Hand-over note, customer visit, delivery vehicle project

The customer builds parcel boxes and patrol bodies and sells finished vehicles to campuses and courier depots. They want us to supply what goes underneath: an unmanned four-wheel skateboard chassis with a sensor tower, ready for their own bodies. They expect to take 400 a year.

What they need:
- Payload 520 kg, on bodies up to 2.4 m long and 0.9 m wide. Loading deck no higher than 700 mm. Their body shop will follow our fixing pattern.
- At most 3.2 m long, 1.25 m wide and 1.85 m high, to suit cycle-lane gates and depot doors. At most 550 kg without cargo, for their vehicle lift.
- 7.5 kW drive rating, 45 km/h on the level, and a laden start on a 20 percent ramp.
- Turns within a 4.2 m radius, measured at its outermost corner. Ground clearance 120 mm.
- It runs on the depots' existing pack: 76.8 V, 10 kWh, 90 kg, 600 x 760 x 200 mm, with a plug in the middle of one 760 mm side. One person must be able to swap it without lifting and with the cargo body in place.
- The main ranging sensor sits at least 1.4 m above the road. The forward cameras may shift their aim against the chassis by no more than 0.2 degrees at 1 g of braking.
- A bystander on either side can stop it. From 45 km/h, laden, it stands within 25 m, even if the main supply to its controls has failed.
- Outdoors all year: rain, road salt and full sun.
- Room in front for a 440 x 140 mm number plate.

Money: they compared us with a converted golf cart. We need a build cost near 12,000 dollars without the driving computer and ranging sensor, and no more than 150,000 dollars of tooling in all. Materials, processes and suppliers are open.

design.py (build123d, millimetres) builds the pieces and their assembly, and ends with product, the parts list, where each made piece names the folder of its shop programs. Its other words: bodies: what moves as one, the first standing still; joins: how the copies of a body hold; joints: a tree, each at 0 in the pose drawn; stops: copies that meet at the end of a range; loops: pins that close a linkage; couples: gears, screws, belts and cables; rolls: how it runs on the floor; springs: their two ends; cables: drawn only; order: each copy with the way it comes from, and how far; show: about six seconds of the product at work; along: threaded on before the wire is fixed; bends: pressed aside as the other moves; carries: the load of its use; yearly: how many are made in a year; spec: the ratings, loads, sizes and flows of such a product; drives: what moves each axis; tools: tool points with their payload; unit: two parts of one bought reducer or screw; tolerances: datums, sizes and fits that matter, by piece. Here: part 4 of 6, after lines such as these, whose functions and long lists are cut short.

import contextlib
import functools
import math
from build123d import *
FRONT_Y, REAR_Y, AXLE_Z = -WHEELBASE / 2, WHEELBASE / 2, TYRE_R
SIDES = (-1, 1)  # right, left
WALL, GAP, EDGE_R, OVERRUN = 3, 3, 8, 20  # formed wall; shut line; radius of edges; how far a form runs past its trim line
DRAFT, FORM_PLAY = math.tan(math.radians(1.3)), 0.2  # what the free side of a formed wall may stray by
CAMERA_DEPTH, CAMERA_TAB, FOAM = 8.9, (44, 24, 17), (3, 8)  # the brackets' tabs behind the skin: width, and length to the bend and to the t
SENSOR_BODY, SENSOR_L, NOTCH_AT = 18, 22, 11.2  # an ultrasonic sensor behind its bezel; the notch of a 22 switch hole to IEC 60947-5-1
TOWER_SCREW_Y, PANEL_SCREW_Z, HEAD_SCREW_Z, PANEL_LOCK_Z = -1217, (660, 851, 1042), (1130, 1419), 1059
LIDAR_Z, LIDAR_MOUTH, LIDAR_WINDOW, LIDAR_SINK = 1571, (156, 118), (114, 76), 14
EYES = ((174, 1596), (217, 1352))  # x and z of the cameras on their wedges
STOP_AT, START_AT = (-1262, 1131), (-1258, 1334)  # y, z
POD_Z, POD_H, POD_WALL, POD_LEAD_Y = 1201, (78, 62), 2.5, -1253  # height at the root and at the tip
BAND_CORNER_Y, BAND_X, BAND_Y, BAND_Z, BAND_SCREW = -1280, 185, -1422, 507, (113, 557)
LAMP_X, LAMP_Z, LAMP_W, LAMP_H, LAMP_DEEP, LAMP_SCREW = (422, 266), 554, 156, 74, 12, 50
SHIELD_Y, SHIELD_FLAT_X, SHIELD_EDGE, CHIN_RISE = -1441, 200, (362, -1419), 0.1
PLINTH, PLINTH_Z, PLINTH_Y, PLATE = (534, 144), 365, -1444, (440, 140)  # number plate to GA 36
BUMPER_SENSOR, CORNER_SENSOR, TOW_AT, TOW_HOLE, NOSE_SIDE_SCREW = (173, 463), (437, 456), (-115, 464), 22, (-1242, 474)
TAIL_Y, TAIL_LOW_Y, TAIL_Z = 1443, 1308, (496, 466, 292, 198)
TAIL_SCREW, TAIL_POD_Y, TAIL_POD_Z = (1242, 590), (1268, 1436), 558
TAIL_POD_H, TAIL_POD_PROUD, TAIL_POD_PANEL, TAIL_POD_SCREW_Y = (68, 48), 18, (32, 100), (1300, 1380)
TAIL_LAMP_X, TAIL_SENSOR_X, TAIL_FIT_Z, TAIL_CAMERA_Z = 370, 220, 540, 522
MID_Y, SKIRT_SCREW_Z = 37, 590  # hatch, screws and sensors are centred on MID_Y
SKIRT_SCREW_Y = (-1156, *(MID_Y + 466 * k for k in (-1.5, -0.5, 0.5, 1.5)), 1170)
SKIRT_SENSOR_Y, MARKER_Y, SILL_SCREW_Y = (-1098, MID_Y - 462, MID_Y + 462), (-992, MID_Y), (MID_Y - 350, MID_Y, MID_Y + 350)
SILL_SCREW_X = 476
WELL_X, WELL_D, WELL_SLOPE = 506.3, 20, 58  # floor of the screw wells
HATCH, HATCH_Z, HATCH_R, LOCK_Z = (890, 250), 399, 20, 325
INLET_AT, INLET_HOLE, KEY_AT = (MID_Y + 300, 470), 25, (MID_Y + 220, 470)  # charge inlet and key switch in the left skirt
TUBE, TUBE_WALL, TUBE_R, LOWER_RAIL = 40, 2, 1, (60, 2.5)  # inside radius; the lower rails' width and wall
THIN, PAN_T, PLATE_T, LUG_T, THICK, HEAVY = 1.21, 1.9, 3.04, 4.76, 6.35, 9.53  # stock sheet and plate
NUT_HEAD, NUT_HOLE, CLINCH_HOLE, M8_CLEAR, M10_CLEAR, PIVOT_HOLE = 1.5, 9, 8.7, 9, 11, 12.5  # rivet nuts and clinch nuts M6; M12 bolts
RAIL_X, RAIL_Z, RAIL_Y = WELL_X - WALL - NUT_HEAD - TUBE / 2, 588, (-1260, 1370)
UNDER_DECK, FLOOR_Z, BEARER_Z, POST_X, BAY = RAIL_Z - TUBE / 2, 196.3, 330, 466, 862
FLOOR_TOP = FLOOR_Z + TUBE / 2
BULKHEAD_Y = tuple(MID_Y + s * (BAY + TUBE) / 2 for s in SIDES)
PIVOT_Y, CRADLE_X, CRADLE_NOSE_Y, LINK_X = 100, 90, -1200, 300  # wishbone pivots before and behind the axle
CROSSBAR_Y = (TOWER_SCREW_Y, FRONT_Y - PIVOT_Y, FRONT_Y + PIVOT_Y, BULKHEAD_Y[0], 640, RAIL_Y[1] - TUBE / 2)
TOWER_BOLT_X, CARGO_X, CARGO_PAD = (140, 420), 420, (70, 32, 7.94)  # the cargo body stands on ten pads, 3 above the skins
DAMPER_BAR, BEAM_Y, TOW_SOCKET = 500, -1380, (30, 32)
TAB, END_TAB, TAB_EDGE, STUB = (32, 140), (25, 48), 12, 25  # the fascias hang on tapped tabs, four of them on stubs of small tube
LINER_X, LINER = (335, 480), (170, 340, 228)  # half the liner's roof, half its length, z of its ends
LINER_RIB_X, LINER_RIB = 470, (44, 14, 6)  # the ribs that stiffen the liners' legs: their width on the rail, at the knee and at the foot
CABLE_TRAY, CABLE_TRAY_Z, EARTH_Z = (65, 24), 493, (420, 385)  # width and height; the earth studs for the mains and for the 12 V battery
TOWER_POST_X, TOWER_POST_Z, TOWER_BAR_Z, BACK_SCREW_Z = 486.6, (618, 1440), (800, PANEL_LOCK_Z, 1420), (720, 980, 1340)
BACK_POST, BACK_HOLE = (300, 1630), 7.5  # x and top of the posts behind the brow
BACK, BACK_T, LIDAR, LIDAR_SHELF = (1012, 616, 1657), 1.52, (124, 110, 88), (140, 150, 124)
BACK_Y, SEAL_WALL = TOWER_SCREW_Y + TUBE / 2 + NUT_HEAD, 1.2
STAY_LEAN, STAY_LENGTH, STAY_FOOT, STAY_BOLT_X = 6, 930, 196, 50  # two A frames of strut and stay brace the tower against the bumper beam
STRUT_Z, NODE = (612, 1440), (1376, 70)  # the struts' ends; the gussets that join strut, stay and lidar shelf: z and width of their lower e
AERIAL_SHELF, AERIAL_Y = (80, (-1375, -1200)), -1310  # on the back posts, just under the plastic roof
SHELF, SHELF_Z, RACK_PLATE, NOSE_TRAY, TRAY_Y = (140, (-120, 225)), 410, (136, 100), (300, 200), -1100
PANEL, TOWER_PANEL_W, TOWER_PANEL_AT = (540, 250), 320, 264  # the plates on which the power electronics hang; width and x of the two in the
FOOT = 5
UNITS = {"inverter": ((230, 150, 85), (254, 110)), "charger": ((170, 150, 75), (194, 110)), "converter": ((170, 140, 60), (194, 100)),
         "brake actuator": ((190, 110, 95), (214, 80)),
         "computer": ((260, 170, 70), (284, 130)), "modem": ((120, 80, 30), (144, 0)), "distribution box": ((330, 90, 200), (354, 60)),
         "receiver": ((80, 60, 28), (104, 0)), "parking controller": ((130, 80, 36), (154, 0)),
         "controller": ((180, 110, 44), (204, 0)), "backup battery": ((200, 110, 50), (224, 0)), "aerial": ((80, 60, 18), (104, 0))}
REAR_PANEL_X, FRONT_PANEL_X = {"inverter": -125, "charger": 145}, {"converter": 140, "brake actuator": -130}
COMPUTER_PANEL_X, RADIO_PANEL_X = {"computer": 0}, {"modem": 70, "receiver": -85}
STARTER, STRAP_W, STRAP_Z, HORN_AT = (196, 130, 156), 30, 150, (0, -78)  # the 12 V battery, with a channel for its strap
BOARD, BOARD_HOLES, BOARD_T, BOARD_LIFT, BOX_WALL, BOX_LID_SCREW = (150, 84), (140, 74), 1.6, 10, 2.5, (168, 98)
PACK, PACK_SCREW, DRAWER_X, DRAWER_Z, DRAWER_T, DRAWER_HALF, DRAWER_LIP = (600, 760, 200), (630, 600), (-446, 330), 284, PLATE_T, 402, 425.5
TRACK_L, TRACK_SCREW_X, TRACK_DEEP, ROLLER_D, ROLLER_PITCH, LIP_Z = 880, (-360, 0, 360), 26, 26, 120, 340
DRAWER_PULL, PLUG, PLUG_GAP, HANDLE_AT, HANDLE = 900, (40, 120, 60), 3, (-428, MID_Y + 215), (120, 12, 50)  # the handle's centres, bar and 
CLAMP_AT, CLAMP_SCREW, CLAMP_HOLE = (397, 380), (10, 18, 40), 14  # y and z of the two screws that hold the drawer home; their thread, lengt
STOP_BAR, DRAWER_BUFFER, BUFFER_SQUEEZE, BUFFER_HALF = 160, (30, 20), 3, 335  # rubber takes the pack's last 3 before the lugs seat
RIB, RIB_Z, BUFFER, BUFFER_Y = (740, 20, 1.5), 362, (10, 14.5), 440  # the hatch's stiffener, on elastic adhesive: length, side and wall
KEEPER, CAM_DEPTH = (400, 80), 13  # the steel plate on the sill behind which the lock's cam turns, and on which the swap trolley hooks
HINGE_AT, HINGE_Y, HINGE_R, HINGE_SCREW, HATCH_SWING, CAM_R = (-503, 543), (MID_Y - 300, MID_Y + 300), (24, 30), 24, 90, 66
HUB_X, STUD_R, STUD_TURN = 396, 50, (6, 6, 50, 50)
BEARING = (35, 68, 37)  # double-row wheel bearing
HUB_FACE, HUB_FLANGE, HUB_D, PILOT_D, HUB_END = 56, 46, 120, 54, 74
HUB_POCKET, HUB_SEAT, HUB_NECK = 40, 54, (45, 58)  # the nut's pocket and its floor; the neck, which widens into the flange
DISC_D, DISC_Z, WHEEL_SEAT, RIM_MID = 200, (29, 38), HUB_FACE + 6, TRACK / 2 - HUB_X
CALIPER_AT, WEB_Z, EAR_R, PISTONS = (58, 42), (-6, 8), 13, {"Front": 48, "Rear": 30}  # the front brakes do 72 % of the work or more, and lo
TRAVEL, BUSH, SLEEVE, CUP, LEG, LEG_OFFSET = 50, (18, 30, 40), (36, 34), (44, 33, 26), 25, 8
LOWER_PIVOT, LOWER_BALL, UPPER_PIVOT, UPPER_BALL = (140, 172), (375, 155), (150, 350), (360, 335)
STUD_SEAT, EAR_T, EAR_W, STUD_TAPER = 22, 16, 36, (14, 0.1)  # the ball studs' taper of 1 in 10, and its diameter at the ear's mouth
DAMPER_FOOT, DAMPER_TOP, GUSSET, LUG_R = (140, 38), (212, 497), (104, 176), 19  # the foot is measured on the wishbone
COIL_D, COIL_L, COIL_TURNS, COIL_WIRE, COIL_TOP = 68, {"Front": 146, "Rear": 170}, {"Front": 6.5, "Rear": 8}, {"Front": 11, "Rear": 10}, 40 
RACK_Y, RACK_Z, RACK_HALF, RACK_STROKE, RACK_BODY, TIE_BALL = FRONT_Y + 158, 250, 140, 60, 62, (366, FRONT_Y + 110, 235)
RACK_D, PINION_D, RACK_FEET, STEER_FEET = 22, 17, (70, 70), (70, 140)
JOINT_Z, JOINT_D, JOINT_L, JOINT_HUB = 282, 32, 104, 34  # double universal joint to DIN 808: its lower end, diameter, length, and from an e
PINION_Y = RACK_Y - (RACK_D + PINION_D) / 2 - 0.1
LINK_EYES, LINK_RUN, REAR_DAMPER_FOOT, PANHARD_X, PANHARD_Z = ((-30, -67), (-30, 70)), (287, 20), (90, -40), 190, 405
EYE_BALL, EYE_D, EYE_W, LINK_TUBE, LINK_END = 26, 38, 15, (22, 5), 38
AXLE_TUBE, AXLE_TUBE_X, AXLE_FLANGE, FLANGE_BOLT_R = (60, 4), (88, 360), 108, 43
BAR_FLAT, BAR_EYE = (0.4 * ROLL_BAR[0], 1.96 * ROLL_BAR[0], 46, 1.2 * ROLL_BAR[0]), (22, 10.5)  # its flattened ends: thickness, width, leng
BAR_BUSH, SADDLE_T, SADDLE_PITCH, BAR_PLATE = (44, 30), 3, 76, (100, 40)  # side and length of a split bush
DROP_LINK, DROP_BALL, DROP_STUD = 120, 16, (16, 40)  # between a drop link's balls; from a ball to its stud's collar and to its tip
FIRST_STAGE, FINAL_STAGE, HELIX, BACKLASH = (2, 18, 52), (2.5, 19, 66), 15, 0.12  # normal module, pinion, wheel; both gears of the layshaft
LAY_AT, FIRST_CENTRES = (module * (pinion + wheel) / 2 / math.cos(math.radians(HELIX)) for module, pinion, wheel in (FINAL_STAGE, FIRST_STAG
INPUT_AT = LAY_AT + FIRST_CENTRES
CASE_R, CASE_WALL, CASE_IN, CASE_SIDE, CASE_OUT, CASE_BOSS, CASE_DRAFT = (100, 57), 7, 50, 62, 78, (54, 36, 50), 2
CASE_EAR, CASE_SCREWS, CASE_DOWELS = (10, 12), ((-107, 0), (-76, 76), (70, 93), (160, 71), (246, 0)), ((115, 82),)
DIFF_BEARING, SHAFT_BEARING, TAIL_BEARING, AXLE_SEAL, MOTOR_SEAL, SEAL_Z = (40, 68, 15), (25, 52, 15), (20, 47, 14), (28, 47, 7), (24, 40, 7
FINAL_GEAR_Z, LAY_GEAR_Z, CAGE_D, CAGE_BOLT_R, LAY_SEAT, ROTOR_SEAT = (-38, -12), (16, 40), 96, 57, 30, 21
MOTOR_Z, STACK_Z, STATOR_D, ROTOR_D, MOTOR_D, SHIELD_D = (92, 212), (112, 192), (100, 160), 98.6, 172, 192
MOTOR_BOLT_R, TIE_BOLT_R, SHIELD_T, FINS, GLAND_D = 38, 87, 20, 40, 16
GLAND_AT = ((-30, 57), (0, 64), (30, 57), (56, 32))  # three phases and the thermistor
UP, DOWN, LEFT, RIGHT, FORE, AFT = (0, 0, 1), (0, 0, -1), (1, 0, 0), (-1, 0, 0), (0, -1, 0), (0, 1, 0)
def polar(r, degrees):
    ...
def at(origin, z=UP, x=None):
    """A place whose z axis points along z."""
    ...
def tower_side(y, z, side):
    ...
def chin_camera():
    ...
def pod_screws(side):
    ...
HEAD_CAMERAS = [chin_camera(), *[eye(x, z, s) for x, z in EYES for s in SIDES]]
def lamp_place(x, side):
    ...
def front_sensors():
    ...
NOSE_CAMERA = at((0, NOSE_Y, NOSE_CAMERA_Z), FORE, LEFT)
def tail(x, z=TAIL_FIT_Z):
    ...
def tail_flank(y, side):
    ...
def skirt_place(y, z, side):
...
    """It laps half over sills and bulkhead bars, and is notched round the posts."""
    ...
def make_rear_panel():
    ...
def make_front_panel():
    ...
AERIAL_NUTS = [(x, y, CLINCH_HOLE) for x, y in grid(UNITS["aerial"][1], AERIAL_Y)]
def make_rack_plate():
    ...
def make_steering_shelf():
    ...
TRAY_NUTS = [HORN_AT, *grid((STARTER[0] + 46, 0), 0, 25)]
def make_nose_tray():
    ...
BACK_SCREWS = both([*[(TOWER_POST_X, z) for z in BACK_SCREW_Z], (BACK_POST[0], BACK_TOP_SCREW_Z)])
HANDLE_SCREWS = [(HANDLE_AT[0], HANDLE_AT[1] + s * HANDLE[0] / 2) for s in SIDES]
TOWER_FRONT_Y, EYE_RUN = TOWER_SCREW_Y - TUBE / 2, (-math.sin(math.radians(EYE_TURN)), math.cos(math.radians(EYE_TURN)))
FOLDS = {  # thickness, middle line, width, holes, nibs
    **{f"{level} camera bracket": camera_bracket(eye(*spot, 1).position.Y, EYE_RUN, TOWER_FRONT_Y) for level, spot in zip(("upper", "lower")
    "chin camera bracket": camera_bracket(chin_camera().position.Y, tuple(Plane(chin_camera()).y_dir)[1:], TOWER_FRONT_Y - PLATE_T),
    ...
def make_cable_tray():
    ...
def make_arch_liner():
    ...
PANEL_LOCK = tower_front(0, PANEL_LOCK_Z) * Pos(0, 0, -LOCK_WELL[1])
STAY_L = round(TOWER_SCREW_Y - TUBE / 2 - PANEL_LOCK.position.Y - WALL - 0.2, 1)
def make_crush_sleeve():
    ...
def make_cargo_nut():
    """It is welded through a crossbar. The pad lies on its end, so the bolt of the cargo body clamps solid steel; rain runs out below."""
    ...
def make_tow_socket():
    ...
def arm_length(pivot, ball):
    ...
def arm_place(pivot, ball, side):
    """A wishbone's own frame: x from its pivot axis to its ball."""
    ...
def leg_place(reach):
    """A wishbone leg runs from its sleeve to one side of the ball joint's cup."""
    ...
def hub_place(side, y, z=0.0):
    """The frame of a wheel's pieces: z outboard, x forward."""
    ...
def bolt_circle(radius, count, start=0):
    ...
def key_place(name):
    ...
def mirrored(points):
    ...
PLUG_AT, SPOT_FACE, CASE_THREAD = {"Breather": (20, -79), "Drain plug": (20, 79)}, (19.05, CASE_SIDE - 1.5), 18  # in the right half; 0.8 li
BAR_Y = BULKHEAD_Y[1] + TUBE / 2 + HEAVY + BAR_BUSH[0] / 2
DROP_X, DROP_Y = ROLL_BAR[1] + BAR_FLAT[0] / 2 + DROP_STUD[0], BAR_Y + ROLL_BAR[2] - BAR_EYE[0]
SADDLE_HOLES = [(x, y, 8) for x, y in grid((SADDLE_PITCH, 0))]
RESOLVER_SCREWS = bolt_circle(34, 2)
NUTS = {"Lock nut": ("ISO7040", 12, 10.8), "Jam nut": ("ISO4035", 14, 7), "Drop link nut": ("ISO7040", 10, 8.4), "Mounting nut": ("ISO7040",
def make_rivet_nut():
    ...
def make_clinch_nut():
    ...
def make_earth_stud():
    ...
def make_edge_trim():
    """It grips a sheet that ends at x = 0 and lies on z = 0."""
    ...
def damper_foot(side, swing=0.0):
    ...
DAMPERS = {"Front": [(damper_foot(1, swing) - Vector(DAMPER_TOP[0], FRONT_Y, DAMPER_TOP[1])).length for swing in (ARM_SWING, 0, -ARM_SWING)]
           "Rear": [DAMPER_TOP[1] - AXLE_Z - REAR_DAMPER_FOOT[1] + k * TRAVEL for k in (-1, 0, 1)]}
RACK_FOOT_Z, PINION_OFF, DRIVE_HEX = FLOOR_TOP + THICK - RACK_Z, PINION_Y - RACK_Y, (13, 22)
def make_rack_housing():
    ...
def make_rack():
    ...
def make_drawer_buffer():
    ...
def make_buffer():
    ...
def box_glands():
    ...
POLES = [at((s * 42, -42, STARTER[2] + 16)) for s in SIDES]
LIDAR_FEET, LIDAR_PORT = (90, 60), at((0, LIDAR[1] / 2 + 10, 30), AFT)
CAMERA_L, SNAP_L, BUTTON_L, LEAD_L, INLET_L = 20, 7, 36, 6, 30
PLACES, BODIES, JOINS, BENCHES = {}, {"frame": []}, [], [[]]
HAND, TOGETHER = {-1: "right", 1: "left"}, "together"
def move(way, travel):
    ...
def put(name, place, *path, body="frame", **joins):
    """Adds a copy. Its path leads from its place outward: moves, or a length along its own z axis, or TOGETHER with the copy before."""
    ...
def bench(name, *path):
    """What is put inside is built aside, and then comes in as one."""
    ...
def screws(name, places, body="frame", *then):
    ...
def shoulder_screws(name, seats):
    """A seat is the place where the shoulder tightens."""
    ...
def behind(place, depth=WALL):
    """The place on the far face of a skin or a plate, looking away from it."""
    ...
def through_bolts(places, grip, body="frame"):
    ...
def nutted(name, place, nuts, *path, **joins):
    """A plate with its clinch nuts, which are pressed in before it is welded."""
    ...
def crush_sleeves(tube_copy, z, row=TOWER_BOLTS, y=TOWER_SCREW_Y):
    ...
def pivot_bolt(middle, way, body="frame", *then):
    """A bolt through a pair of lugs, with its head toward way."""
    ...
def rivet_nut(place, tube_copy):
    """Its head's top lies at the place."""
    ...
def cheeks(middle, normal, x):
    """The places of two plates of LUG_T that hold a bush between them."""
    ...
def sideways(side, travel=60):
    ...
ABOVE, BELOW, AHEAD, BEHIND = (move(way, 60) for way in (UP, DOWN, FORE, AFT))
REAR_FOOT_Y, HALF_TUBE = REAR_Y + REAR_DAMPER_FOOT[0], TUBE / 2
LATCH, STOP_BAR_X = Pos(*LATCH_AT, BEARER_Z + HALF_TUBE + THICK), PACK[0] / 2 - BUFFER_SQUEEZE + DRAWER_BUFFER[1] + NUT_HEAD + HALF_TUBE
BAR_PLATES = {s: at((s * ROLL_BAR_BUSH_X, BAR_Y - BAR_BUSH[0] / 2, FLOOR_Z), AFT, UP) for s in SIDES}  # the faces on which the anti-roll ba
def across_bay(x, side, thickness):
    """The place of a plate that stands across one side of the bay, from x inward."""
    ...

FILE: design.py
def weld_frame():
    """The frame is welded, dip coated inside and out, and powder coated; then it gets its rivet nuts and buffers."""
    bay = (MID_Y - BAY / 2, MID_Y + BAY / 2)
    post = lambda side, y, *path, **joins: put("Post", upright(side * POST_X, y, FLOOR_Z - HALF_TUBE, UNDER_DECK), *path, **joins)
    sills = {-1: put("Sill", at((-POST_X, MID_Y, FLOOR_Z), UP, FORE))}
    posts = {-1: [post(-1, y, way, weld=sills[-1]) for y, way in zip(BULKHEAD_Y, (AHEAD, BEHIND))]}
    bars = [put("Bulkhead bar", Pos(0, y, FLOOR_Z), sideways(1), weld=near) for y, near in zip(BULKHEAD_Y, posts[-1])]
    floor = [put("Long rail", lengthwise(s * LINK_X, *bay, FLOOR_Z), ABOVE, weld=bars) for s in SIDES]
    pan = put("Floor pan", Pos(0, MID_Y, FLOOR_TOP), ABOVE, weld=[*bars, *floor, sills[-1]])
    put("Hatch keeper", at((-POST_X - HALF_TUBE, MID_Y, FLOOR_Z + KEEPER[1] / 2), RIGHT, FORE), 20, weld=sills[-1])
    bearers = [put("Bearer", Pos(0, y, BEARER_Z) * Rot(0, 0, turn), sideways(1), weld=near) for y, turn, near in zip(BULKHEAD_Y, (0, 180), posts[-1])]
    top_bar = put("Bulkhead bar", Pos(0, BULKHEAD_Y[1], UNDER_DECK - HALF_TUBE), sideways(1), weld=posts[-1][1])
    posts[1] = [post(1, y, sideways(1), weld=near) for y, near in zip(BULKHEAD_Y, ([bars[0], bearers[0]], [bars[1], bearers[1], top_bar]))]
    sills[1] = put("Sill", lengthwise(POST_X, *bay, FLOOR_Z), sideways(1), weld=[*posts[1], pan])
    put("Latch boss", LATCH * Pos(0, 0, -THICK), 20, weld=bearers[1])
    for s, near in zip(SIDES, posts[-1]):
        put("Clamp plate", across_bay(DRAWER_X[0], s, HEAVY), sideways(1, 20), weld=near)
    stop_bars = [put("Stop bar", at((STOP_BAR_X, MID_Y + s * (BAY / 2 + TUBE - STOP_BAR / 2), BEARER_Z + TUBE), (0, 0, s), (0, s, 0)), move(UP, 20), weld=bearer)
                 for s, bearer in zip(SIDES, bearers)]
    for place in EARTH_STUDS:
        put("Earth stud", place, 20, weld=posts[1][1])

    lower = {s: put("Lower rail", lengthwise(s * (CRADLE_X + HALF_TUBE - LOWER_RAIL[0] / 2), CRADLE_NOSE_Y, BULKHEAD_Y[0] - HALF_TUBE, FLOOR_Z), AHEAD, weld=bars[0])
             for s in SIDES}
    nutted("Nose tray", Pos(0, TRAY_Y, FLOOR_TOP), TRAY_NUTS, ABOVE, weld=lower.values())
    put("Rack plate", Pos(0, RACK_Y, FLOOR_TOP), ABOVE, weld=lower.values())
    stands = {s: [put("Upright", upright(s * CRADLE_X, y, FLOOR_TOP, UNDER_DECK), ABOVE, weld=lower[s]) for y in CROSSBAR_Y[1:3]] for s in SIDES}
    put("Steering shelf", Pos(0, FRONT_Y, SHELF_Z), move(UP, 200), weld=stands[-1] + stands[1])
    ties = [put("Cradle tie", lengthwise(s * CRADLE_X, FRONT_Y, FRONT_Y, UNDER_DECK - 3 * HALF_TUBE), sideways(s), weld=stands[s]) for s in SIDES]
    damper_bar = put("Damper bar", Pos(0, FRONT_Y, UNDER_DECK - HALF_TUBE), ABOVE, weld=ties)
    for s in SIDES:
        for y, stand in zip(CROSSBAR_Y[1:3], stands[s]):
            for place in cheeks((0, y, 0), (0, -s, 0), (s, 0, 0)):
                put("Wishbone plate", place, sideways(s, 100), weld=[stand, lower[s]])
        for place in cheeks((s * DAMPER_TOP[0], FRONT_Y, DAMPER_TOP[1]), FORE, LEFT):
            put("Damper lug", place, BELOW, weld=damper_bar)
    crash = [put("Crash tube", lengthwise(s * CRADLE_X, BEAM_Y, CROSSBAR_Y[1], TOW_AT[1]), AHEAD, weld=stands[s][0]) for s in SIDES]
    beam = put("Bumper beam", Pos(0, BEAM_Y, TOW_AT[1]), AHEAD, weld=crash)
    crush_sleeves(beam, TOW_AT[1], STAY_BOLTS, BEAM_Y)
    nose_posts = [put("Nose post", upright(s * CRADLE_X, TOWER_SCREW_Y, TOW_AT[1] + HALF_TUBE, UNDER_DECK), ABOVE, weld=near) for s, near in zip(SIDES, crash)]
    put("Tow socket", at((TOW_AT[0], BEAM_Y - HALF_TUBE, TOW_AT[1]), FORE), AHEAD, weld=beam)

    upper = {s: put("Long rail", lengthwise(s * LINK_X, BULKHEAD_Y[1] + HALF_TUBE, RAIL_Y[1], UNDER_DECK - HALF_TUBE), BEHIND, weld=top_bar) for s in SIDES}
    panhard_bar = put("Panhard bar", Pos(0, REAR_Y, UNDER_DECK - HALF_TUBE), ABOVE, weld=upper.values())
    for place in cheeks((PANHARD_X, REAR_Y, PANHARD_Z), FORE, LEFT):
        put("Panhard lug", place, BELOW, weld=panhard_bar)
    for s in SIDES:
        for place in cheeks((s * LINK_X, 0, 0), LEFT, AFT):
            put("Link plate", place, BEHIND, weld=[bars[1], bearers[1]])
        put("Bar plate", BAR_PLATES[s] * Pos(0, 0, -HEAVY), 20, weld=bars[1])
        for place in cheeks((s * LINK_X, REAR_FOOT_Y, DAMPER_TOP[1]), LEFT, AFT):
            put("Damper lug", place, BELOW, weld=upper[s])
    panels = [nutted("Rear panel", REAR_PANEL, unit_holes(REAR_PANEL_X), 20, weld=[bearers[1], top_bar])]

    rails = {s: put(f"{HAND[s].capitalize()} deck rail", lengthwise(s * RAIL_X, *RAIL_Y, RAIL_Z), ABOVE, weld=posts[s]) for s in SIDES}
    below = (nose_posts, [stands[s][0] for s in SIDES], [stands[s][1] for s in SIDES], [], upper.values(), upper.values())
    crossbars = [put("Front crossbar" if y == TOWER_SCREW_Y else "Crossbar", Pos(0, y, RAIL_Z), ABOVE, weld=[*rails.values(), *near])
                 for y, near in zip(CROSSBAR_Y, below)]
    crush_sleeves(crossbars[0], RAIL_Z)
    for s in SIDES:
        put("Nose spine", lengthwise(s * CRADLE_X, *CROSSBAR_Y[:2], RAIL_Z), ABOVE, weld=crossbars[:2])
        for y, crossbar in zip(CROSSBAR_Y[1:], crossbars[1:]):
            put("Cargo nut", Pos(s * CARGO_X, y, UNDER_DECK), TUBE + 4, weld=crossbar)
    put("Spine", lengthwise(0, *CROSSBAR_Y[3:5], RAIL_Z), ABOVE, weld=[*crossbars[3:5], top_bar])
    trays = []
    panels.append(nutted("Front panel", FRONT_PANEL, unit_holes(FRONT_PANEL_X), 20, weld=[bearers[0], crossbars[3]]))
    for s in SIDES:
        place = lengthwise(s * (PANEL[0] + CABLE_TRAY[0]) / 2, *BULKHEAD_Y, CABLE_TRAY_Z)
        trays.append((put("Cable tray", place, sideways(s), weld=panels), place))
        for (name, span), way, crossbar in zip(STUB_Y.items(), (FORE, AFT), (crossbars[0], crossbars[-1])):
            stub = put(name.capitalize(), lengthwise(s * BAND_SCREW[0], *span, UNDER_DECK + STUB / 2), move(way, 60), weld=crossbar)
            put("End tab", at((s * BAND_SCREW[0], span[way == AFT], BAND_SCREW[1]), way, (-way[1], 0, 0)), 20, weld=stub)
        for name, spot, way in (("Fascia tab", NOSE_SIDE_SCREW, AFT), ("End tab", TAIL_SCREW, FORE)):
            put(name, at((s * (RAIL_X + HALF_TUBE + THICK / 2) - THICK / 2, *spot), LEFT, way), sideways(s), weld=rails[s])
        for y in (FRONT_Y, REAR_Y):
            liner = put("Arch liner", Pos(s * sum(LINER_X) / 2, y, UNDER_DECK), move(DOWN, 2), sideways(s, 200), weld=rails[s])
            for way in SIDES:
                put("Liner rib", at((s * LINER_RIB_X - way * PAN_T / 2, y, UNDER_DECK), (way, 0, 0), (0, way, 0)), sideways(s), weld=[liner, rails[s]])
        for y, crossbar in zip(CROSSBAR_Y[1:], crossbars[1:]):
            put("Cargo pad", Pos(s * CARGO_X, y, RAIL_Z + HALF_TUBE), 20, weld=crossbar)

    for s in SIDES:
        for y in SKIRT_SCREW_Y:
            rivet_nut(at((s * (WELL_X - WALL), y, SKIRT_SCREW_Z), (s, 0, 0)), rails[s])
        for y in SILL_SCREW_Y:
            rivet_nut(at((s * SILL_SCREW_X, y, FLOOR_Z - HALF_TUBE - NUT_HEAD), DOWN), sills[s])
    for place in hinge_screws():
        rivet_nut(place, rails[-1])
    for place, bearer in zip(track_places(), bearers):
        for x in TRACK_SCREW_X:
            rivet_nut(place * Pos(x, 0, 0), bearer)
    for tray, place in trays:
        for end in (place * Rot(0, 0, turn) * Pos(FOLDS["cable tray"][2] / 2, 0, 0) for turn in (0, 180)):
            put("Edge trim", end, move(Plane(end).x_dir, 12), clamp=tray)
    for s, near in zip(SIDES, posts[-1]):
        put("Buffer", at((-POST_X - HALF_TUBE, MID_Y + s * BUFFER_Y, RIB_Z), LEFT), -10, glue=near)
    for s, bar in zip(SIDES, stop_bars):
        seat = at((STOP_BAR_X - HALF_TUBE - NUT_HEAD, MID_Y + s * BUFFER_HALF, BEARER_Z + TUBE), RIGHT)
        rivet_nut(seat, bar)
        put("Drawer buffer", seat, 20)


REAR_PANEL = at((0, BULKHEAD_Y[1] + HALF_TUBE, UNDER_DECK - 2 - PANEL[1] / 2), AFT, RIGHT)
FRONT_PANEL = at((0, BULKHEAD_Y[0] - HALF_TUBE, BEARER_Z + 4 + PANEL[1] / 2), FORE, LEFT)
COMPUTER_PANEL, RADIO_PANEL = (at((s * TOWER_PANEL_AT, TOWER_FRONT_Y, sum(TOWER_BAR_Z[:2]) / 2), FORE, LEFT) for s in (1, -1))
AERIALS = {s: at((s * BACK_POST[0], AERIAL_Y, BACK_POST[1] + PLATE_T), UP, (0, s, 0)) for s in SIDES}  # their sockets look inboard
DRAWER_TOP, EARTH_STUDS = DRAWER_Z + DRAWER_T, [at((POST_X, MID_Y + BAY / 2, z), FORE, RIGHT) for z in EARTH_Z]
UNIT_AT = {**{name: panel * Pos(x, 0, PLATE_T)
              for panel, row in ((REAR_PANEL, REAR_PANEL_X), (FRONT_PANEL, FRONT_PANEL_X), (COMPUTER_PANEL, COMPUTER_PANEL_X), (RADIO_PANEL, RADIO_PANEL_X))
              for name, x in row.items()},
           **PAN_AT}


def hinge_screws():
    return [at((-RAIL_X, y + s * HINGE_SCREW, UNDER_DECK - NUT_HEAD), DOWN) for y in HINGE_Y for s in SIDES]


def track_places():
    return [at((0, MID_Y + s * (BAY / 2 - NUT_HEAD), BEARER_Z), (0, -s, 0), (s, 0, 0)) for s in SIDES]


def fit_unit(name, place):
    put(name.capitalize(), place, 20)
    screws("Foot screw", [place * Pos(x, y, FOOT) for x, y in grid(UNITS[name][1])])


TRAY, HORN = Pos(0, TRAY_Y + 25, FLOOR_TOP + PLATE_T), Pos(HORN_AT[0], TRAY_Y + HORN_AT[1], FLOOR_TOP + PLATE_T)


def fit_electrics():
    for name in (*REAR_PANEL_X, *FRONT_PANEL_X):
        fit_unit(name, UNIT_AT[name])
    box, lid_z, way_in = PAN_AT["controller"], UNITS["controller"][0][2], (move(UP, 150), sideways(-1, 600))
    with bench("controller", *way_in):
        put("Controller", box)
        for place in box_glands():
            put("Gland", box * place, 12)
            put("Gland nut", behind(box * place, BOX_WALL), 8, ABOVE)
        put("Controller board", box * Pos(0, 0, BOARD_LIFT), 45)
        screws("Board screw", [box * Pos(x, y, BOARD_LIFT + BOARD_T) for x, y in grid(BOARD_HOLES)])
        put("Controller lid", box * Pos(0, 0, lid_z), 10)
        screws("Lid screw", [box * Pos(x, y, lid_z + BOX_WALL) for x, y in grid(BOX_LID_SCREW)])
    put("Distribution box", PAN_AT["distribution box"], 30)
    for name in ("backup battery", "parking controller"):
        put(name.capitalize(), PAN_AT[name], *way_in)
    screws("Box screw", [Pos(x, y, FLOOR_TOP + PAN_T + FOOT) for x, y in PAN_SCREWS])
    for x, y in PAN_SCREWS:
        put("Box nut", at((x, y, FLOOR_TOP), DOWN), 14)
    for place in EARTH_STUDS:
        put("Earth lug", place * Pos(0, 0, 2), 16)
        put("Box nut", place * Pos(0, 0, 3), 16)
    battery = put("Starter battery", TRAY, move(FORE, 400))
    put("Battery strap", TRAY * Rot(0, 0, 90), move(UP, 26), move(FORE, 400))
    screws("Unit screw", [TRAY * Pos(x, y, THIN) for x, y in grid((STARTER[0] + 46, 0))])
    put("Terminal fuse", TRAY * POLES[1], 20, clamp=battery)
    put("Horn", HORN, AHEAD)
    screws("Unit screw", [HORN * Pos(0, 0, 3)])


RACK, STEERING_MOTOR = Pos(0, RACK_Y, RACK_Z), Pos(0, PINION_Y, SHELF_Z + THICK)


def tie_rod_ends(side):
    return Vector(side * RACK_HALF, RACK_Y, RACK_Z), Vector(side * TIE_BALL[0], *TIE_BALL[1:])


def fit_steering():
    put("Rack housing", RACK, (0, 50, 4), sideways(1, 700))
    put("Rack", RACK, TOGETHER, body="rack")
    put("Pinion", RACK * Pos(0, PINION_OFF, 0), TOGETHER, body="pinion")
    for s in SIDES:
        inner, outer = tie_rod_ends(s)
        along = (outer - inner).normalized()
        put("Tie rod", at(inner, Vector(UP) - along * along.Z, tuple(along)), TOGETHER, body=f"{HAND[s]} tie rod")
        put("Tie rod stud", Pos(outer), TOGETHER, body=f"{HAND[s]} knuckle")
        put("Bellows", RACK * at((0, 0, 0), (s, 0, 0), (0, along.Y, along.Z)), TOGETHER)
    through_bolts([RACK * Pos(x, y, RACK_FOOT_Z + 8) for x, y in grid(RACK_FEET)], 8 + THICK)
    put("Jointed shaft", Pos(0, PINION_Y, JOINT_Z), 140, body="pinion")
    put("Steering motor", STEERING_MOTOR, move(UP, 56), move(AFT, 100))
    put("Steering output", STEERING_MOTOR, TOGETHER, body="pinion")
    through_bolts([STEERING_MOTOR * Pos(x, y, 8) for x, y in grid(STEER_FEET)], 8 + THICK)


def wishbone(kind, pivot, tip, side):
    """A wishbone is welded and coated first; then its bushes and its ball joint go in."""
    place, reach, body, way = arm_place(pivot, tip, side), arm_length(pivot, tip), f"{HAND[side]} {kind} arm", UP if kind == "lower" else DOWN
    cup_place, legs, sleeves = place * at((reach, 0, 0), way), [], []
    cup = put("Ball cup", cup_place, body=body)
    for flip in (0, 180):
        half = place * Rot(flip, 0, 0)
        start, eye_place = half * leg_place(reach), half * at((0, PIVOT_Y, 0), AFT)
        legs.append(put(f"{kind.capitalize()} leg", start, move(Plane(start).x_dir, -30), body=body, weld=cup))
        sleeves.append((put("Sleeve", eye_place, move(Plane(start).x_dir, -30), body=body, weld=legs[-1]), eye_place))
    if kind == "lower":
        gusset = put("Gusset", place * Pos(0, 0, LEG / 2), 10, body=body, weld=legs)
        for lug_place in cheeks((DAMPER_FOOT[0], 0, DAMPER_FOOT[1]), AFT, LEFT):
            put("Damper foot lug", place * lug_place, ABOVE, body=body, weld=gusset)
    for sleeve, eye_place in sleeves:
        put("Bush", eye_place, 44, body=body, press=sleeve)
        put("Bush core", eye_place, TOGETHER)
    put("Ball socket", cup_place, -75, body=body)
    put("Ball stud", at((side * tip[0], FRONT_Y, tip[1]), way), TOGETHER, body=f"{HAND[side]} knuckle")


def coil_over(end, side, foot, top, axis, foot_body, *path):
    place, length = at(foot, Vector(top) - Vector(foot), axis), DAMPERS[end][1]
    name = f"{HAND[side]} {end.lower()} damper"
    put(f"{end} damper", place, *path, body=name)
    put(f"{end} damper rod", place, TOGETHER, body=f"{name} rod")
    put(f"{end} spring", place * Pos(0, 0, length - COIL_TOP - COIL_L[end]), TOGETHER, body=name)
    put(f"{end} damper ball", at(foot, axis), TOGETHER, body=foot_body)
    put(f"{end} damper ball", at(top, axis), TOGETHER)


def wheel_place(side, y):
    return hub_place(side, y) * Rot(0, 0, STUD_TURN[2 * (y > 0) + (side > 0)])


def wheel_body(side, y):
    return f"{HAND[side]} {'rear' if y > 0 else 'front'} wheel"

def fit_hub(side, y, carrier, body):
    """Bearing, hub, disc and caliper in a knuckle or a rear carrier."""
    still, place, wheel = hub_place(side, y), wheel_place(side, y), wheel_body(side, y)
    out = lambda travel: sideways(side, travel)
    put("Wheel bearing outer", still, 50, body=body, press=carrier)
    inner = put("Wheel bearing inner", still, TOGETHER, body=wheel)
    put("Circlip", still * Pos(0, 0, BEARING[2]), 12, body=body, snap=carrier)
    with bench(f"{wheel} hub", out(75)):
        hub = put("Hub", place, body=wheel, press=inner)
        for point in bolt_circle(STUD_R, 4):
            put("Wheel stud", place * Pos(*point, 0), -45, body=wheel, press=hub)
    if y < 0:
        put("Hub pin", place, -80, body=wheel)
    put("Hub nut", place * Pos(0, 0, HUB_SEAT), 30, body=wheel)
    put("Hub cap", place * Pos(0, 0, HUB_END), 12, body=wheel, press=hub)
    put("Brake disc", place, 60, body=wheel)
    put("Rear caliper" if y > 0 else "Front caliper", still, move(FORE, 70), body=body)
    screws("Caliper bolt", [still * at((CALIPER_AT[0], s * CALIPER_AT[1], WEB_Z[0]), DOWN) for s in SIDES], body)


def front_damper_ends(side):
    return tuple(damper_foot(side)), (side * DAMPER_TOP[0], FRONT_Y, DAMPER_TOP[1])


def fit_front_corner(side):
    hand, (foot, top) = HAND[side], front_damper_ends(side)
    lower, knuckle_body = f"{hand} lower arm", f"{hand} knuckle"
    with bench(f"{hand} lower wishbone", sideways(side, 60), move(DOWN, 420)):
        wishbone("lower", LOWER_PIVOT, LOWER_BALL, side)
        coil_over("Front", side, foot, top, AFT, lower, ABOVE)
        pivot_bolt(foot, AFT, lower)
    pivot_bolt(top, FORE)
    with bench(knuckle_body, move(UP, 40), sideways(side, 250)):
        fit_hub(side, FRONT_Y, put(f"{hand.capitalize()} knuckle", hub_place(side, FRONT_Y), body=knuckle_body), knuckle_body)
    for x, y, z in ((LOWER_BALL[0], FRONT_Y, LOWER_BALL[1]), TIE_BALL):
        put("Lock nut", Pos(side * x, y, z + STUD_SEAT + EAR_T), 22, sideways(-side, 30), move(FORE if y == FRONT_Y else AFT, 200), body=knuckle_body)
    with bench(f"{hand} upper wishbone", move(UP, 62), sideways(side, 300)):
        wishbone("upper", UPPER_PIVOT, UPPER_BALL, side)
    put("Lock nut", at((side * UPPER_BALL[0], FRONT_Y, UPPER_BALL[1] - STUD_SEAT - EAR_T), DOWN), 22, move(FORE, 200), body=knuckle_body)
    for x, z in (LOWER_PIVOT, UPPER_PIVOT):
        for s in SIDES:
            pivot_bolt((side * x, FRONT_Y + s * PIVOT_Y, z), (0, s, 0))


GEARBOX = at((0, REAR_Y, AXLE_Z), LEFT, AFT)
MOTOR, RESOLVER = GEARBOX * Pos(INPUT_AT, 0, 0), GEARBOX * Pos(INPUT_AT, 0, MOTOR_Z[1] + SHIELD_T)
SHAFT_BODIES = (("differential", 0), ("layshaft", LAY_AT), ("rotor", INPUT_AT))
MOTOR_SHAFT = MOTOR * Rot(0, 0, 180 / FIRST_STAGE[1])  # the pinion meets the lay gear's tooth with a gap


def case_place(side):
    return GEARBOX * Rot(90 - 90 * side, 0, 0)


def seal_place(side, x):
    return case_place(side) * Pos(x, 0, SEAL_Z + AXLE_SEAL[2]) * Rot(180, 0, 0)


def shaft_place(side):
    """The frame of a half-shaft: z outboard from the vehicle's middle."""
    return wheel_place(side, REAR_Y) * Pos(0, 0, -HUB_X)


def build_gearbox():
    """Each shaft gets its bearings under a press; the three are meshed and go into the right case half together, and the left half slides over them."""
    def bearings(name, x, shaft, body):
        for s in SIDES:
            put(f"{name} bearing outer", case_place(s) * Pos(x, 0, CASE_IN), 200, body="axle")
            put(f"{name} bearing inner", case_place(s) * Pos(x, 0, CASE_IN), TOGETHER, body=body, press=shaft)

    halves = {-1: put("Right gear case", case_place(-1), body="axle")}
    for x, y in mirrored(CASE_DOWELS):
        put("Dowel", GEARBOX * Pos(x, y, -10), 14, body="axle", press=halves[-1])
    lay = GEARBOX * Pos(LAY_AT, 0, 0)
    with bench("gear set", sideways(1, 140)):
        cage = put("Differential cage", GEARBOX, body="differential")
        for s in SIDES:
            put("Side gear", shaft_place(s), TOGETHER, body=wheel_body(s, REAR_Y))
        put("Final gear", GEARBOX, 110, body="differential")
        screws("Gear screw", [GEARBOX * Pos(x, y, FINAL_GEAR_Z[1]) for x, y in bolt_circle(CAGE_BOLT_R, 6)], "differential")
        bearings("Differential", 0, cage, "differential")
        with bench("layshaft", BEHIND):
            layshaft = put("Layshaft", lay, body="layshaft")
            put("Gear key", lay * key_place("Gear key"), 10, body="layshaft")
            put("Lay gear", lay, 55, body="layshaft", press=layshaft)
            bearings("Shaft", LAY_AT, layshaft, "layshaft")
        with bench("motor shaft", BEHIND):
            shaft = put("Motor shaft", MOTOR_SHAFT, body="rotor")
            bearings("Shaft", INPUT_AT, shaft, "rotor")
    halves[1] = put("Left gear case", GEARBOX, 260, body="axle")
    screws("Case screw", [case_place(-1) * Pos(x, y, CASE_EAR[1]) for x, y in mirrored(CASE_SCREWS)], "axle")
    for name, (x, y) in PLUG_AT.items():
        put(name, case_place(-1) * Pos(x, y, SPOT_FACE[1]), 16, body="axle")
    for name, s, x, travel in (("Axle seal", -1, 0, -14), ("Axle seal", 1, 0, -14), ("Motor seal", 1, INPUT_AT, -180)):
        put(name, seal_place(s, x), travel, body="axle", press=halves[s])
    return shaft


def build_motor(shaft):
    """The shaft's right end stands on the press's anvil while rotor and tail bearing go on, so no ball carries the force; a cap then closes the case there."""
    put("Front shield", MOTOR, 175, body="axle")
    screws("Shield screw", [MOTOR * Pos(x, y, MOTOR_Z[0] + 2) for x, y in bolt_circle(MOTOR_BOLT_R, 4, 45)], "axle")
    put("Rotor key", MOTOR_SHAFT * key_place("Rotor key"), 10, body="rotor")
    put("Rotor", MOTOR_SHAFT, 140, body="rotor", press=shaft)
    put("Rotor spacer", MOTOR, 60, body="rotor")
    put("Tail bearing outer", MOTOR * Pos(0, 0, MOTOR_Z[1]), 40, body="axle")
    put("Tail bearing inner", MOTOR * Pos(0, 0, MOTOR_Z[1]), TOGETHER, body="rotor", press=shaft)
    with bench("stator", sideways(1, 160)):
        put("Stator", MOTOR, 120, body="axle", press=put("Motor housing", MOTOR, body="axle"))
    put("Wave washer", MOTOR * Pos(0, 0, MOTOR_Z[1] + TAIL_BEARING[2]), 30, body="axle")
    put("Rear shield", MOTOR, 40, body="axle")
    screws("Tie bolt", [RESOLVER * Pos(x, y, 0) for x, y in bolt_circle(TIE_BOLT_R, 4, 45)], "axle")
    put("Resolver rotor", RESOLVER, 16, body="rotor", press=shaft)
    put("Resolver", RESOLVER, 20, body="axle")
    screws("Unit screw", [RESOLVER * Pos(x, y, 5) for x, y in RESOLVER_SCREWS], "axle")
    for x, y in GLAND_AT:
        put("Gland", RESOLVER * Pos(x, y, 0), 12, body="axle")
    put("Sealing cap", seal_place(-1, INPUT_AT), -14, body="axle", press="Right gear case-1")


def fit_axle_arm(side):
    """One side of the axle: the welded tube, its half-shaft and its hub."""
    wheel, place = wheel_body(side, REAR_Y), case_place(side)
    with bench(f"{HAND[side]} axle tube", sideways(side, 20)):
        pipe = put("Axle tube", place, body="axle")
        put("Axle flange", place, -20, body="axle", weld=pipe)
        for plate_place in cheeks((side * LINK_X, REAR_Y, AXLE_Z), LEFT, AFT)[::side]:
            put("Axle plate", plate_place, sideways(side, 100), body="axle", weld=pipe)
        for lug_place in cheeks((-PANHARD_X, REAR_Y, PANHARD_Z), AFT, LEFT) * (side < 0):
            put("Panhard lug", lug_place, ABOVE, body="axle", weld=pipe)
        put("Drop link lug", at((side * (DROP_X - DROP_STUD[0]) - HEAVY * (side > 0), REAR_Y, AXLE_Z), LEFT, AFT), AHEAD, body="axle", weld=pipe)
        carrier = put("Rear carrier", hub_place(side, REAR_Y), 20, body="axle", weld=pipe)
    screws("Flange screw", [place * Pos(x, y, AXLE_TUBE_X[0]) for x, y in bolt_circle(FLANGE_BOLT_R, 6, 30)], "axle")
    put("Half-shaft", shaft_place(side), 430, body=wheel)
    put("Thrust ring", wheel_place(side, REAR_Y), 80, body=wheel)
    fit_hub(side, REAR_Y, carrier, "axle")


LINKS = {f"{HAND[s]} {level} link": ("Trailing link", (s * LINK_X, *frame_eye), (s * LINK_X, *axle_eye), LEFT)  # piece, eye on the frame, eye on the axle, the bolts' axis
         for s in SIDES for level, frame_eye, axle_eye in zip(("lower", "upper"), link_eyes(True), link_eyes(False))}
LINKS["panhard rod"] = ("Panhard rod", (PANHARD_X, REAR_Y, PANHARD_Z), (-PANHARD_X, REAR_Y, PANHARD_Z), AFT)


def rear_damper_ends(side):
    return (side * LINK_X, REAR_FOOT_Y, AXLE_Z + REAR_DAMPER_FOOT[1]), (side * LINK_X, REAR_FOOT_Y, DAMPER_TOP[1])


def fit_rear_axle():
    bolt_way = lambda point, axis: axis if axis == AFT else (math.copysign(1, point[0]), 0, 0)
    with bench("rear axle", move(DOWN, 450)):
        build_motor(build_gearbox())
        for s in SIDES:
            fit_axle_arm(s)
        for body, (name, frame_eye, axle_eye, axis) in LINKS.items():
            with bench(body, ABOVE if axis == AFT else AHEAD):
                put(name, at(frame_eye, Vector(axle_eye) - Vector(frame_eye), axis), body=body)
                for near, far, owner in ((frame_eye, axle_eye, "frame"), (axle_eye, frame_eye, "axle")):
                    end = at(near, Vector(far) - Vector(near), axis)
                    with bench(f"{body} end on the {owner}", move(Plane(end).z_dir, -30)):
                        put("Rod end", end, body=body)
                        put("Rod end ball", at(near, axis), TOGETHER, body=owner)
                        put("Jam nut", end * Pos(0, 0, LINK_END - NUTS["Jam nut"][2]), 36, body=body)
            pivot_bolt(axle_eye, bolt_way(axle_eye, axis), "axle")
        for s in SIDES:
            foot, top = rear_damper_ends(s)
            coil_over("Rear", s, foot, top, LEFT, "axle", BEHIND)
            pivot_bolt(foot, (s, 0, 0), "axle")
    for _, frame_eye, _, axis in reversed(LINKS.values()):
        pivot_bolt(frame_eye, bolt_way(frame_eye, axis))
    for s in SIDES:
        pivot_bolt(rear_damper_ends(s)[1], (-s, 0, 0))


BAR_LEGS = {1: "anti-roll bar", -1: "right bar leg"}


def drop_link_ends(side):
    return [(side * DROP_X, DROP_Y, z) for z in (FLOOR_Z, FLOOR_Z + DROP_LINK)]


def fit_roll_bar():
    """Its middle turns in two bushes on the frame, and its ends hang from the axle on ball-jointed links, so the axle moves sideways without it."""
    middle = Pos(0, 0, BAR_BUSH[0] / 2)
    for place in BAR_PLATES.values():
        put("Bar bush", place * middle * Rot(180, 0, 0), -30)
    put("Anti-roll bar", Pos(0, BAR_Y, FLOOR_Z), (0, 16, -1), move(DOWN, 120), body=BAR_LEGS[1])
    for place in BAR_PLATES.values():
        put("Bar bush", place * middle, 30)
        put("Saddle", place, 60, move(DOWN, 150))
        screws("Saddle screw", [place * Pos(x, y, SADDLE_T) for x, y, _ in SADDLE_HOLES], "frame", 60, move(DOWN, 150))
    for s in SIDES:
        studs = list(zip([at(end, (-s, 0, 0), UP) for end in drop_link_ends(s)], (BAR_LEGS[s], "axle"), (BAR_FLAT[0], HEAVY)))
        put("Drop link", studs[0][0], -28, body=f"{HAND[s]} drop link")
        for place, body, _ in studs:
            put("Drop link stud", place, TOGETHER, body=body)
        for place, body, grip in studs:
            put("Drop link nut", place * Pos(0, 0, DROP_STUD[0] + grip), 18, body=body)


BATTERY, HATCH_PLACE = Pos(0, MID_Y, DRAWER_TOP), skirt_place(MID_Y, HATCH_Z, -1)
LOCK, CLAMPS = HATCH_PLACE * Pos(0, LOCK_Z - HATCH_Z, 0), [at((DRAWER_X[0] - THICK, MID_Y + s * CLAMP_AT[0], CLAMP_AT[1]), RIGHT) for s in SIDES]
CLAMP_BODIES = ("front clamp", "rear clamp")


def fit_drawer():
    for place in track_places():
        put("Roller track", place, 100, sideways(-1, 1000))
        screws("Button screw", [place * Pos(x, 0, 2) for x in TRACK_SCREW_X], "frame", 60, sideways(-1, 1000))
    with bench("drawer", sideways(-1, DRAWER_PULL)):
        tray = put("Drawer", Pos(sum(DRAWER_X) / 2, MID_Y, DRAWER_Z), body="drawer")
        for s in SIDES:
            put("Clamp lug", across_bay(DRAWER_X[0] - THICK, s, THICK), sideways(-1, 20), body="drawer", weld=tray)
        put("Handle", Pos(*HANDLE_AT, DRAWER_TOP), 20, body="drawer")
        screws("Handle screw", [at((x, y, DRAWER_Z), DOWN) for x, y in HANDLE_SCREWS], "drawer")
        put("Battery pack", BATTERY, 80, body="drawer")
        screws("Pack screw", [behind(BATTERY * Pos(x, y, 0), DRAWER_T) for x, y in grid(PACK_SCREW)], "drawer")
        for x, y in grid(PACK_SCREW):
            put("Mounting nut", BATTERY * Pos(x, y, 6), 16, body="drawer")
    put("Latch body", LATCH, 30)
    put("Latch pin", LATCH, TOGETHER, body="latch")
    for name, place in zip(CLAMP_BODIES, CLAMPS):
        put("Clamp screw", place, 24, body=name)
    arms = []
    for name, y in zip(("Hinge", "Floating hinge"), HINGE_Y):
        put(f"{name} base", Pos(HINGE_AT[0], y, HINGE_AT[1]), sideways(-1))
        arms.append(put(f"{name} arm", Pos(HINGE_AT[0], y, HINGE_AT[1]), TOGETHER, body="hatch"))
    screws("Button screw", [place * Pos(0, 0, 4) for place in hinge_screws()])
    with bench("hatch", move(Plane(HATCH_PLACE).y_dir, 22), sideways(-1)):
        door = put("Hatch", HATCH_PLACE, body="hatch", glue=arms)
        put("Hatch rib", HATCH_PLACE * Pos(0, RIB_Z - HATCH_Z, -WALL - RIB[1] / 2), -10, body="hatch", glue=door)
        put("Lock barrel", LOCK, 26, body="hatch")
        put("Lock plug", LOCK, TOGETHER, body="lock")
        put("Button nut", behind(LOCK), 22, body="hatch")
        put("Lock cam", LOCK, -12, body="lock")


LIDAR_BRACKET = Pos(0, TOWER_SCREW_Y - HALF_TUBE, LIDAR_Z - LIDAR[2] / 2)
LIDAR_PLACE = LIDAR_BRACKET * Pos(0, -107, 0)
TOWER_SEATS = {s: [at((s * (TOWER_POST_X + HALF_TUBE + NUT_HEAD), TOWER_SCREW_Y, z), (s, 0, 0)) for z in (*PANEL_SCREW_Z, *HEAD_SCREW_Z)] for s in SIDES}


def brace_tower(bars, shelf):
    """Two A frames stand over the crash tubes. Their struts lie on the tower's bars, their stays run down to the bumper beam, and a gusset joins each pair under the lidar."""
    x, z, lean, stays = LIDAR_SHELF[0] / 2 + PLATE_T + STUB / 2, TOW_AT[1] + TUBE, (0, *polar(1, 90 - STAY_LEAN)), []
    for s in SIDES:
        gusset = put("Lidar gusset", at((s * LIDAR_SHELF[0] / 2 - PLATE_T * (s < 0), TOWER_FRONT_Y, 0), LEFT, AFT), sideways(s), weld=[shelf, bars[3]])
        put("Tower strut", upright(s * x, TOWER_FRONT_Y - STUB / 2, *STRUT_Z), sideways(s), weld=[*bars, gusset])
        stays.append(put("Tower stay", at((s * x, BEAM_Y, z + HALF_TUBE), RIGHT, lean) * Pos(STAY_LENGTH / 2, 0, 0), sideways(s), weld=gusset))
    crush_sleeves(put("Stay foot", Pos(0, BEAM_Y, z), BELOW, weld=stays), z, STAY_BOLTS, BEAM_Y)


def fit_tower_frame():
    with bench("tower frame", move(UP, 140)):
        post = lambda s, *path, **joins: put("Tower post", upright(s * TOWER_POST_X, TOWER_SCREW_Y, *TOWER_POST_Z), *path, **joins)
        posts = [post(-1)]
        bars = [put(name, Pos(0, TOWER_SCREW_Y, z), sideways(1), weld=posts[0])
                for name, z in (("Tower foot", RAIL_Z + TUBE), *[("Tower bar", z) for z in (*TOWER_BAR_Z, EYES[1][1])])]
        posts.append(post(1, sideways(1), weld=bars))
        crush_sleeves(bars[0], RAIL_Z + TUBE)
        put("Panel stay", PANEL_LOCK * Pos(0, 0, -WALL - STAY_L), 20, weld=bars[2])
        shelf = put("Lidar bracket", LIDAR_BRACKET, AHEAD, weld=bars[3])
        put("Chin camera bracket", Pos(0, 0, chin_camera().position.Z), AHEAD, weld=shelf)
        brace_tower(bars, shelf)
        for name, place, row in (("Computer panel", COMPUTER_PANEL, COMPUTER_PANEL_X), ("Radio panel", RADIO_PANEL, RADIO_PANEL_X)):
            nutted(name, place, unit_holes(row), 20, weld=bars[1:3])
        stubs = [put("Back post", upright(s * BACK_POST[0], TOWER_SCREW_Y, *BACK_POST_Z), ABOVE, weld=bars[3]) for s in SIDES]
        for level, (x, z), bar in zip(("Upper", "Lower"), EYES, (put("Camera bar", Pos(0, TOWER_SCREW_Y, EYES[0][1]), AHEAD, weld=stubs), bars[4])):
            for s in SIDES:
                put(f"{level} camera bracket", Pos(s * x, 0, z) * Rot(0, 90 * s, 0), AHEAD, weld=bar)
        for s, stub in zip(SIDES, stubs):
            nutted("Aerial shelf", at((s * BACK_POST[0], 0, BACK_POST[1]), UP, AFT), AERIAL_NUTS, 20, weld=stub)
        for s, tube_copy, stub in zip(SIDES, posts, stubs):
            for place in (*TOWER_SEATS[s], *[at((s * TOWER_POST_X, BACK_Y, z), AFT) for z in BACK_SCREW_Z]):
                rivet_nut(place, tube_copy)
            rivet_nut(at((s * BACK_POST[0], BACK_Y, BACK_TOP_SCREW_Z), AFT), stub)
        for name in (*COMPUTER_PANEL_X, *RADIO_PANEL_X):
            fit_unit(name, UNIT_AT[name])
        for place in AERIALS.values():
            fit_unit("aerial", place)
        brackets = ["Chin camera bracket-1", *[f"{level} camera bracket-{n}" for level in ("Upper", "Lower") for n in (1, 2)]]
        for place, bracket in zip(HEAD_CAMERAS, brackets):
            fit_camera(place * Pos(0, 0, -CAMERA_DEPTH), PLATE_T)
            put("Camera seal", place * Pos(0, 0, -CAMERA_DEPTH), 10, glue=bracket)
        put("Lidar seal", LIDAR_PLACE * at((0, -LIDAR[1] / 2, LIDAR[2] / 2), FORE, LEFT), 10, glue=put("Lidar", LIDAR_PLACE, 20))
        screws("Unit screw", [LIDAR_PLACE * at((x, y, -PLATE_T), DOWN) for x, y in grid(LIDAR_FEET)])
    for row, y, z in ((TOWER_BOLTS, TOWER_SCREW_Y, RAIL_Z), (STAY_BOLTS, BEAM_Y, TOW_AT[1])):
        for x in row:
            screws("Tower bolt", [Pos(x, y, z + 3 * HALF_TUBE)])
            put("Lock nut", at((x, y, z - HALF_TUBE), DOWN), 24)


def fit_camera(place, depth=WALL):
    put("Camera", place, CAMERA_L + 4)
    put("Camera nut", behind(place, depth), CAMERA_L - depth + 1)


def fit_bumper_sensor(place):
    put("Bumper sensor", place, SENSOR_L + 4)
    put("Sensor nut", behind(place), SENSOR_L)


def fit_lamp(name, place):
    put(name, place, 12)
    return [behind(place * Pos(s * LAMP_SCREW, 0, 0), 0) for s in SIDES]


def pod_place(side):
    return Pos(0, 0, POD_Z) * Rot(0, 90 - 90 * side, 0)


def tail_pod_place(side):
    return tail_flank(sum(TAIL_POD_SCREW_Y) / 2, side) * Pos(0, 0, 2 * FORM_PLAY) * Rot(0, 0, 90 + 90 * side)


def fit_skins():
    for s in SIDES:
        with bench(f"{HAND[s]} skirt", sideways(s, 80)):
            panel = put(f"{HAND[s].capitalize()} skirt", Pos())
            for name, y in zip(("Wing sensor", "Side sensor", "Side sensor", "Marker lamp", "Marker lamp"), (*SKIRT_SENSOR_Y, *MARKER_Y)):
                put(name, skirt_place(y, SKIRT_SCREW_Z, s), SENSOR_L + 4, snap=panel)
            if s > 0:
                put("Key switch", skirt_place(*KEY_AT, s), BUTTON_L + 4)
                put("Button nut", behind(skirt_place(*KEY_AT, s)), BUTTON_L)
                put("Charge inlet", skirt_place(*INLET_AT, s), INLET_L + 4)
                put("Inlet nut", behind(skirt_place(*INLET_AT, s)), INLET_L)
        shoulder_screws("Skin screw", [*[at((s * (WELL_X - WALL), y, SKIRT_SCREW_Z), (s, 0, 0)) for y in SKIRT_SCREW_Y],
                                       *[at((s * SILL_SCREW_X, y, FLOOR_Z - HALF_TUBE - NUT_HEAD), DOWN) for y in SILL_SCREW_Y]])
    with bench("front fascia", move(FORE, 250)):
        fascia = put("Front fascia", Pos())
        for place in front_sensors():
            fit_bumper_sensor(place)
        fit_camera(NOSE_CAMERA)
        put("Tow cap", at((TOW_AT[0], SHIELD_Y, TOW_AT[1]), FORE), 12, snap=fascia)
        put("Number plate", at((0, PLINTH_Y - FORM_PLAY / 2, PLINTH_Z), FORE, LEFT), 10, glue=fascia)
        for s in SIDES:
            for x, name in zip(LAMP_X, ("Head lamp", "Signal lamp")):
                backs = fit_lamp(name, lamp_place(x, s))
                for part in ("light guide", "lens"):
                    put(f"{name} {part}", lamp_place(x, s) * Pos(0, 0, LAMP_DEEP), TOGETHER)
                shoulder_screws("Lamp screw", backs)
    with bench("rear fascia", move(AFT, 250)):
        put("Rear fascia", Pos())
        fit_camera(tail(0, TAIL_CAMERA_Z))
        for s in SIDES:
            fit_bumper_sensor(tail(s * TAIL_SENSOR_X))
            shoulder_screws("Lamp screw", fit_lamp("Tail lamp", tail(s * TAIL_LAMP_X)))
            put("Tail pod", tail_pod_place(s), 12)
            shoulder_screws("Fascia screw", [behind(tail_flank(y, s), -2 * FORM_PLAY) for y in TAIL_POD_SCREW_Y])
    for s in SIDES:
        sides = [at((s * (RAIL_X + HALF_TUBE + THICK), y, z), (s, 0, 0)) for y, z in (NOSE_SIDE_SCREW, TAIL_SCREW)]
        shoulder_screws("Fascia screw", [*sides, *[at((s * BAND_SCREW[0], y, BAND_SCREW[1]), way) for y, way in ((BAND_Y + WALL, FORE), (TAIL_Y - WALL, AFT))]])
    with bench("tower panel", move(FORE, 250)):
        put("Seam seal", Pos(), 20, glue=put("Tower panel", Pos()))
    shoulder_screws("Fascia screw", [PANEL_LOCK * Pos(0, 0, -WALL)])
    with bench("tower head", move(FORE, 250)):
        put("Tower head", Pos())
        for s in SIDES:
            for name, spot in (("Stop button", STOP_AT), ("Start button", START_AT)):
                put(name, tower_side(*spot, s), BUTTON_L + 4)
                put("Button nut", behind(tower_side(*spot, s)), BUTTON_L)
            with bench(f"{HAND[s]} pod", sideways(s)):
                put("Side pod", pod_place(s))
                fit_camera(pod_place(s) * pod_eye(), POD_WALL)
            for place in pod_screws(s):
                put("Pod screw", at(behind(place, WALL + 0.1).position, (-s, 0, 0)), 20)
    shoulder_screws("Tower screw", TOWER_SEATS[-1] + TOWER_SEATS[1])
    with bench("tower back", move(AFT, 20)):
        place = at((0, BACK_Y, BACK[1]), AFT, RIGHT)
        put("Back seal", place, move(UP, BACK[2] - BACK[1]), clamp=put("Tower back", place))
    screws("Button screw", [at((x, BACK_Y + BACK_T, z), AFT) for x, z in BACK_SCREWS])


def fit_wheels():
    for y in (FRONT_Y, REAR_Y):
        for s in SIDES:
            place, body = wheel_place(s, y), wheel_body(s, y)
            put("Wheel", place, 160, body=body)
            put("Tyre", place, TOGETHER, body=body)
            for point in bolt_circle(STUD_R, 4):
                put("Wheel nut", place * Pos(*point, WHEEL_SEAT + 4), 26, body=body)


weld_frame()
fit_steering()
for hand in SIDES:
    fit_front_corner(hand)
fit_electrics()
fit_rear_axle()
fit_roll_bar()
fit_drawer()
fit_tower_frame()
fit_skins()
fit_wheels()

if __name__ == "__main__":
    assembly = Compound(children=[
        *PLACES["Sill"] * make_sill(),  # Sill
        *PLACES["Post"] * make_post(),  # Post
        *PLACES["Bulkhead bar"] * make_bulkhead_bar(),  # Bulkhead bar
        *PLACES["Long rail"] * make_long_rail(),  # Long rail
        PLACES["Floor pan"][0] * make_floor_pan(),  # Floor pan-1
        PLACES["Hatch keeper"][0] * make_hatch_keeper(),  # Hatch keeper-1
        *PLACES["Clamp plate"] * make_clamp_plate(),  # Clamp plate
        *PLACES["Stop bar"] * make_stop_bar(),  # Stop bar
        *PLACES["Bearer"] * make_bearer(),  # Bearer
        *PLACES["Earth stud"] * make_earth_stud(),  # Earth stud
        *PLACES["Lower rail"] * make_lower_rail(),  # Lower rail
        PLACES["Nose tray"][0] * make_nose_tray(),  # Nose tray-1
        *PLACES["Clinch nut"] * make_clinch_nut(),  # Clinch nut
        PLACES["Rack plate"][0] * make_rack_plate(),  # Rack plate-1
        *PLACES["Upright"] * make_upright(),  # Upright
        PLACES["Steering shelf"][0] * make_steering_shelf(),  # Steering shelf-1
        *PLACES["Cradle tie"] * make_cradle_tie(),  # Cradle tie
        PLACES["Damper bar"][0] * make_damper_bar(),  # Damper bar-1
        *PLACES["Wishbone plate"] * make_wishbone_plate(),  # Wishbone plate
        *PLACES["Damper lug"] * make_damper_lug(),  # Damper lug
        *PLACES["Crash tube"] * make_crash_tube(),  # Crash tube
        PLACES["Tow socket"][0] * make_tow_socket(),  # Tow socket-1
        PLACES["Panhard bar"][0] * make_panhard_bar(),  # Panhard bar-1
        *PLACES["Panhard lug"] * make_panhard_lug(),  # Panhard lug
        *PLACES["Link plate"] * make_link_plate(),  # Link plate
        PLACES["Rear panel"][0] * make_rear_panel(),  # Rear panel-1

        PLACES["Right deck rail"][0] * make_right_deck_rail(),  # Right deck rail-1
        PLACES["Left deck rail"][0] * make_left_deck_rail(),  # Left deck rail-1
        PLACES["Bumper beam"][0] * make_bumper_beam(),  # Bumper beam-1
        *PLACES["Nose post"] * make_nose_post(),  # Nose post
        *PLACES["Nose spine"] * make_nose_spine(),  # Nose spine
        PLACES["Front crossbar"][0] * make_front_crossbar(),  # Front crossbar-1
        *PLACES["Crossbar"] * make_crossbar(),  # Crossbar
        *PLACES["Crush sleeve"] * make_crush_sleeve(),  # Crush sleeve
        PLACES["Spine"][0] * make_spine(),  # Spine-1
        PLACES["Front panel"][0] * make_front_panel(),  # Front panel-1
        *PLACES["Cable tray"] * make_cable_tray(),  # Cable tray
        *PLACES["Nose stub"] * make_nose_stub(),  # Nose stub
        *PLACES["End tab"] * make_end_tab(),  # End tab
        *PLACES["Tail stub"] * make_tail_stub(),  # Tail stub
        *PLACES["Fascia tab"] * make_fascia_tab(),  # Fascia tab
        *PLACES["Arch liner"] * make_arch_liner(),  # Arch liner
        *PLACES["Liner rib"] * make_liner_rib(),  # Liner rib
        *PLACES["Cargo pad"] * make_cargo_pad(),  # Cargo pad
        *PLACES["Rivet nut"] * make_rivet_nut(),  # Rivet nut
        *PLACES["Cargo nut"] * make_cargo_nut(),  # Cargo nut
        *PLACES["Edge trim"] * make_edge_trim(),  # Edge trim
        *PLACES["Buffer"] * make_buffer(),  # Buffer
        *PLACES["Drawer buffer"] * make_drawer_buffer(),  # Drawer buffer
        PLACES["Rack housing"][0] * make_rack_housing(),  # Rack housing-1
        PLACES["Rack"][0] * make_rack(),  # Rack-1
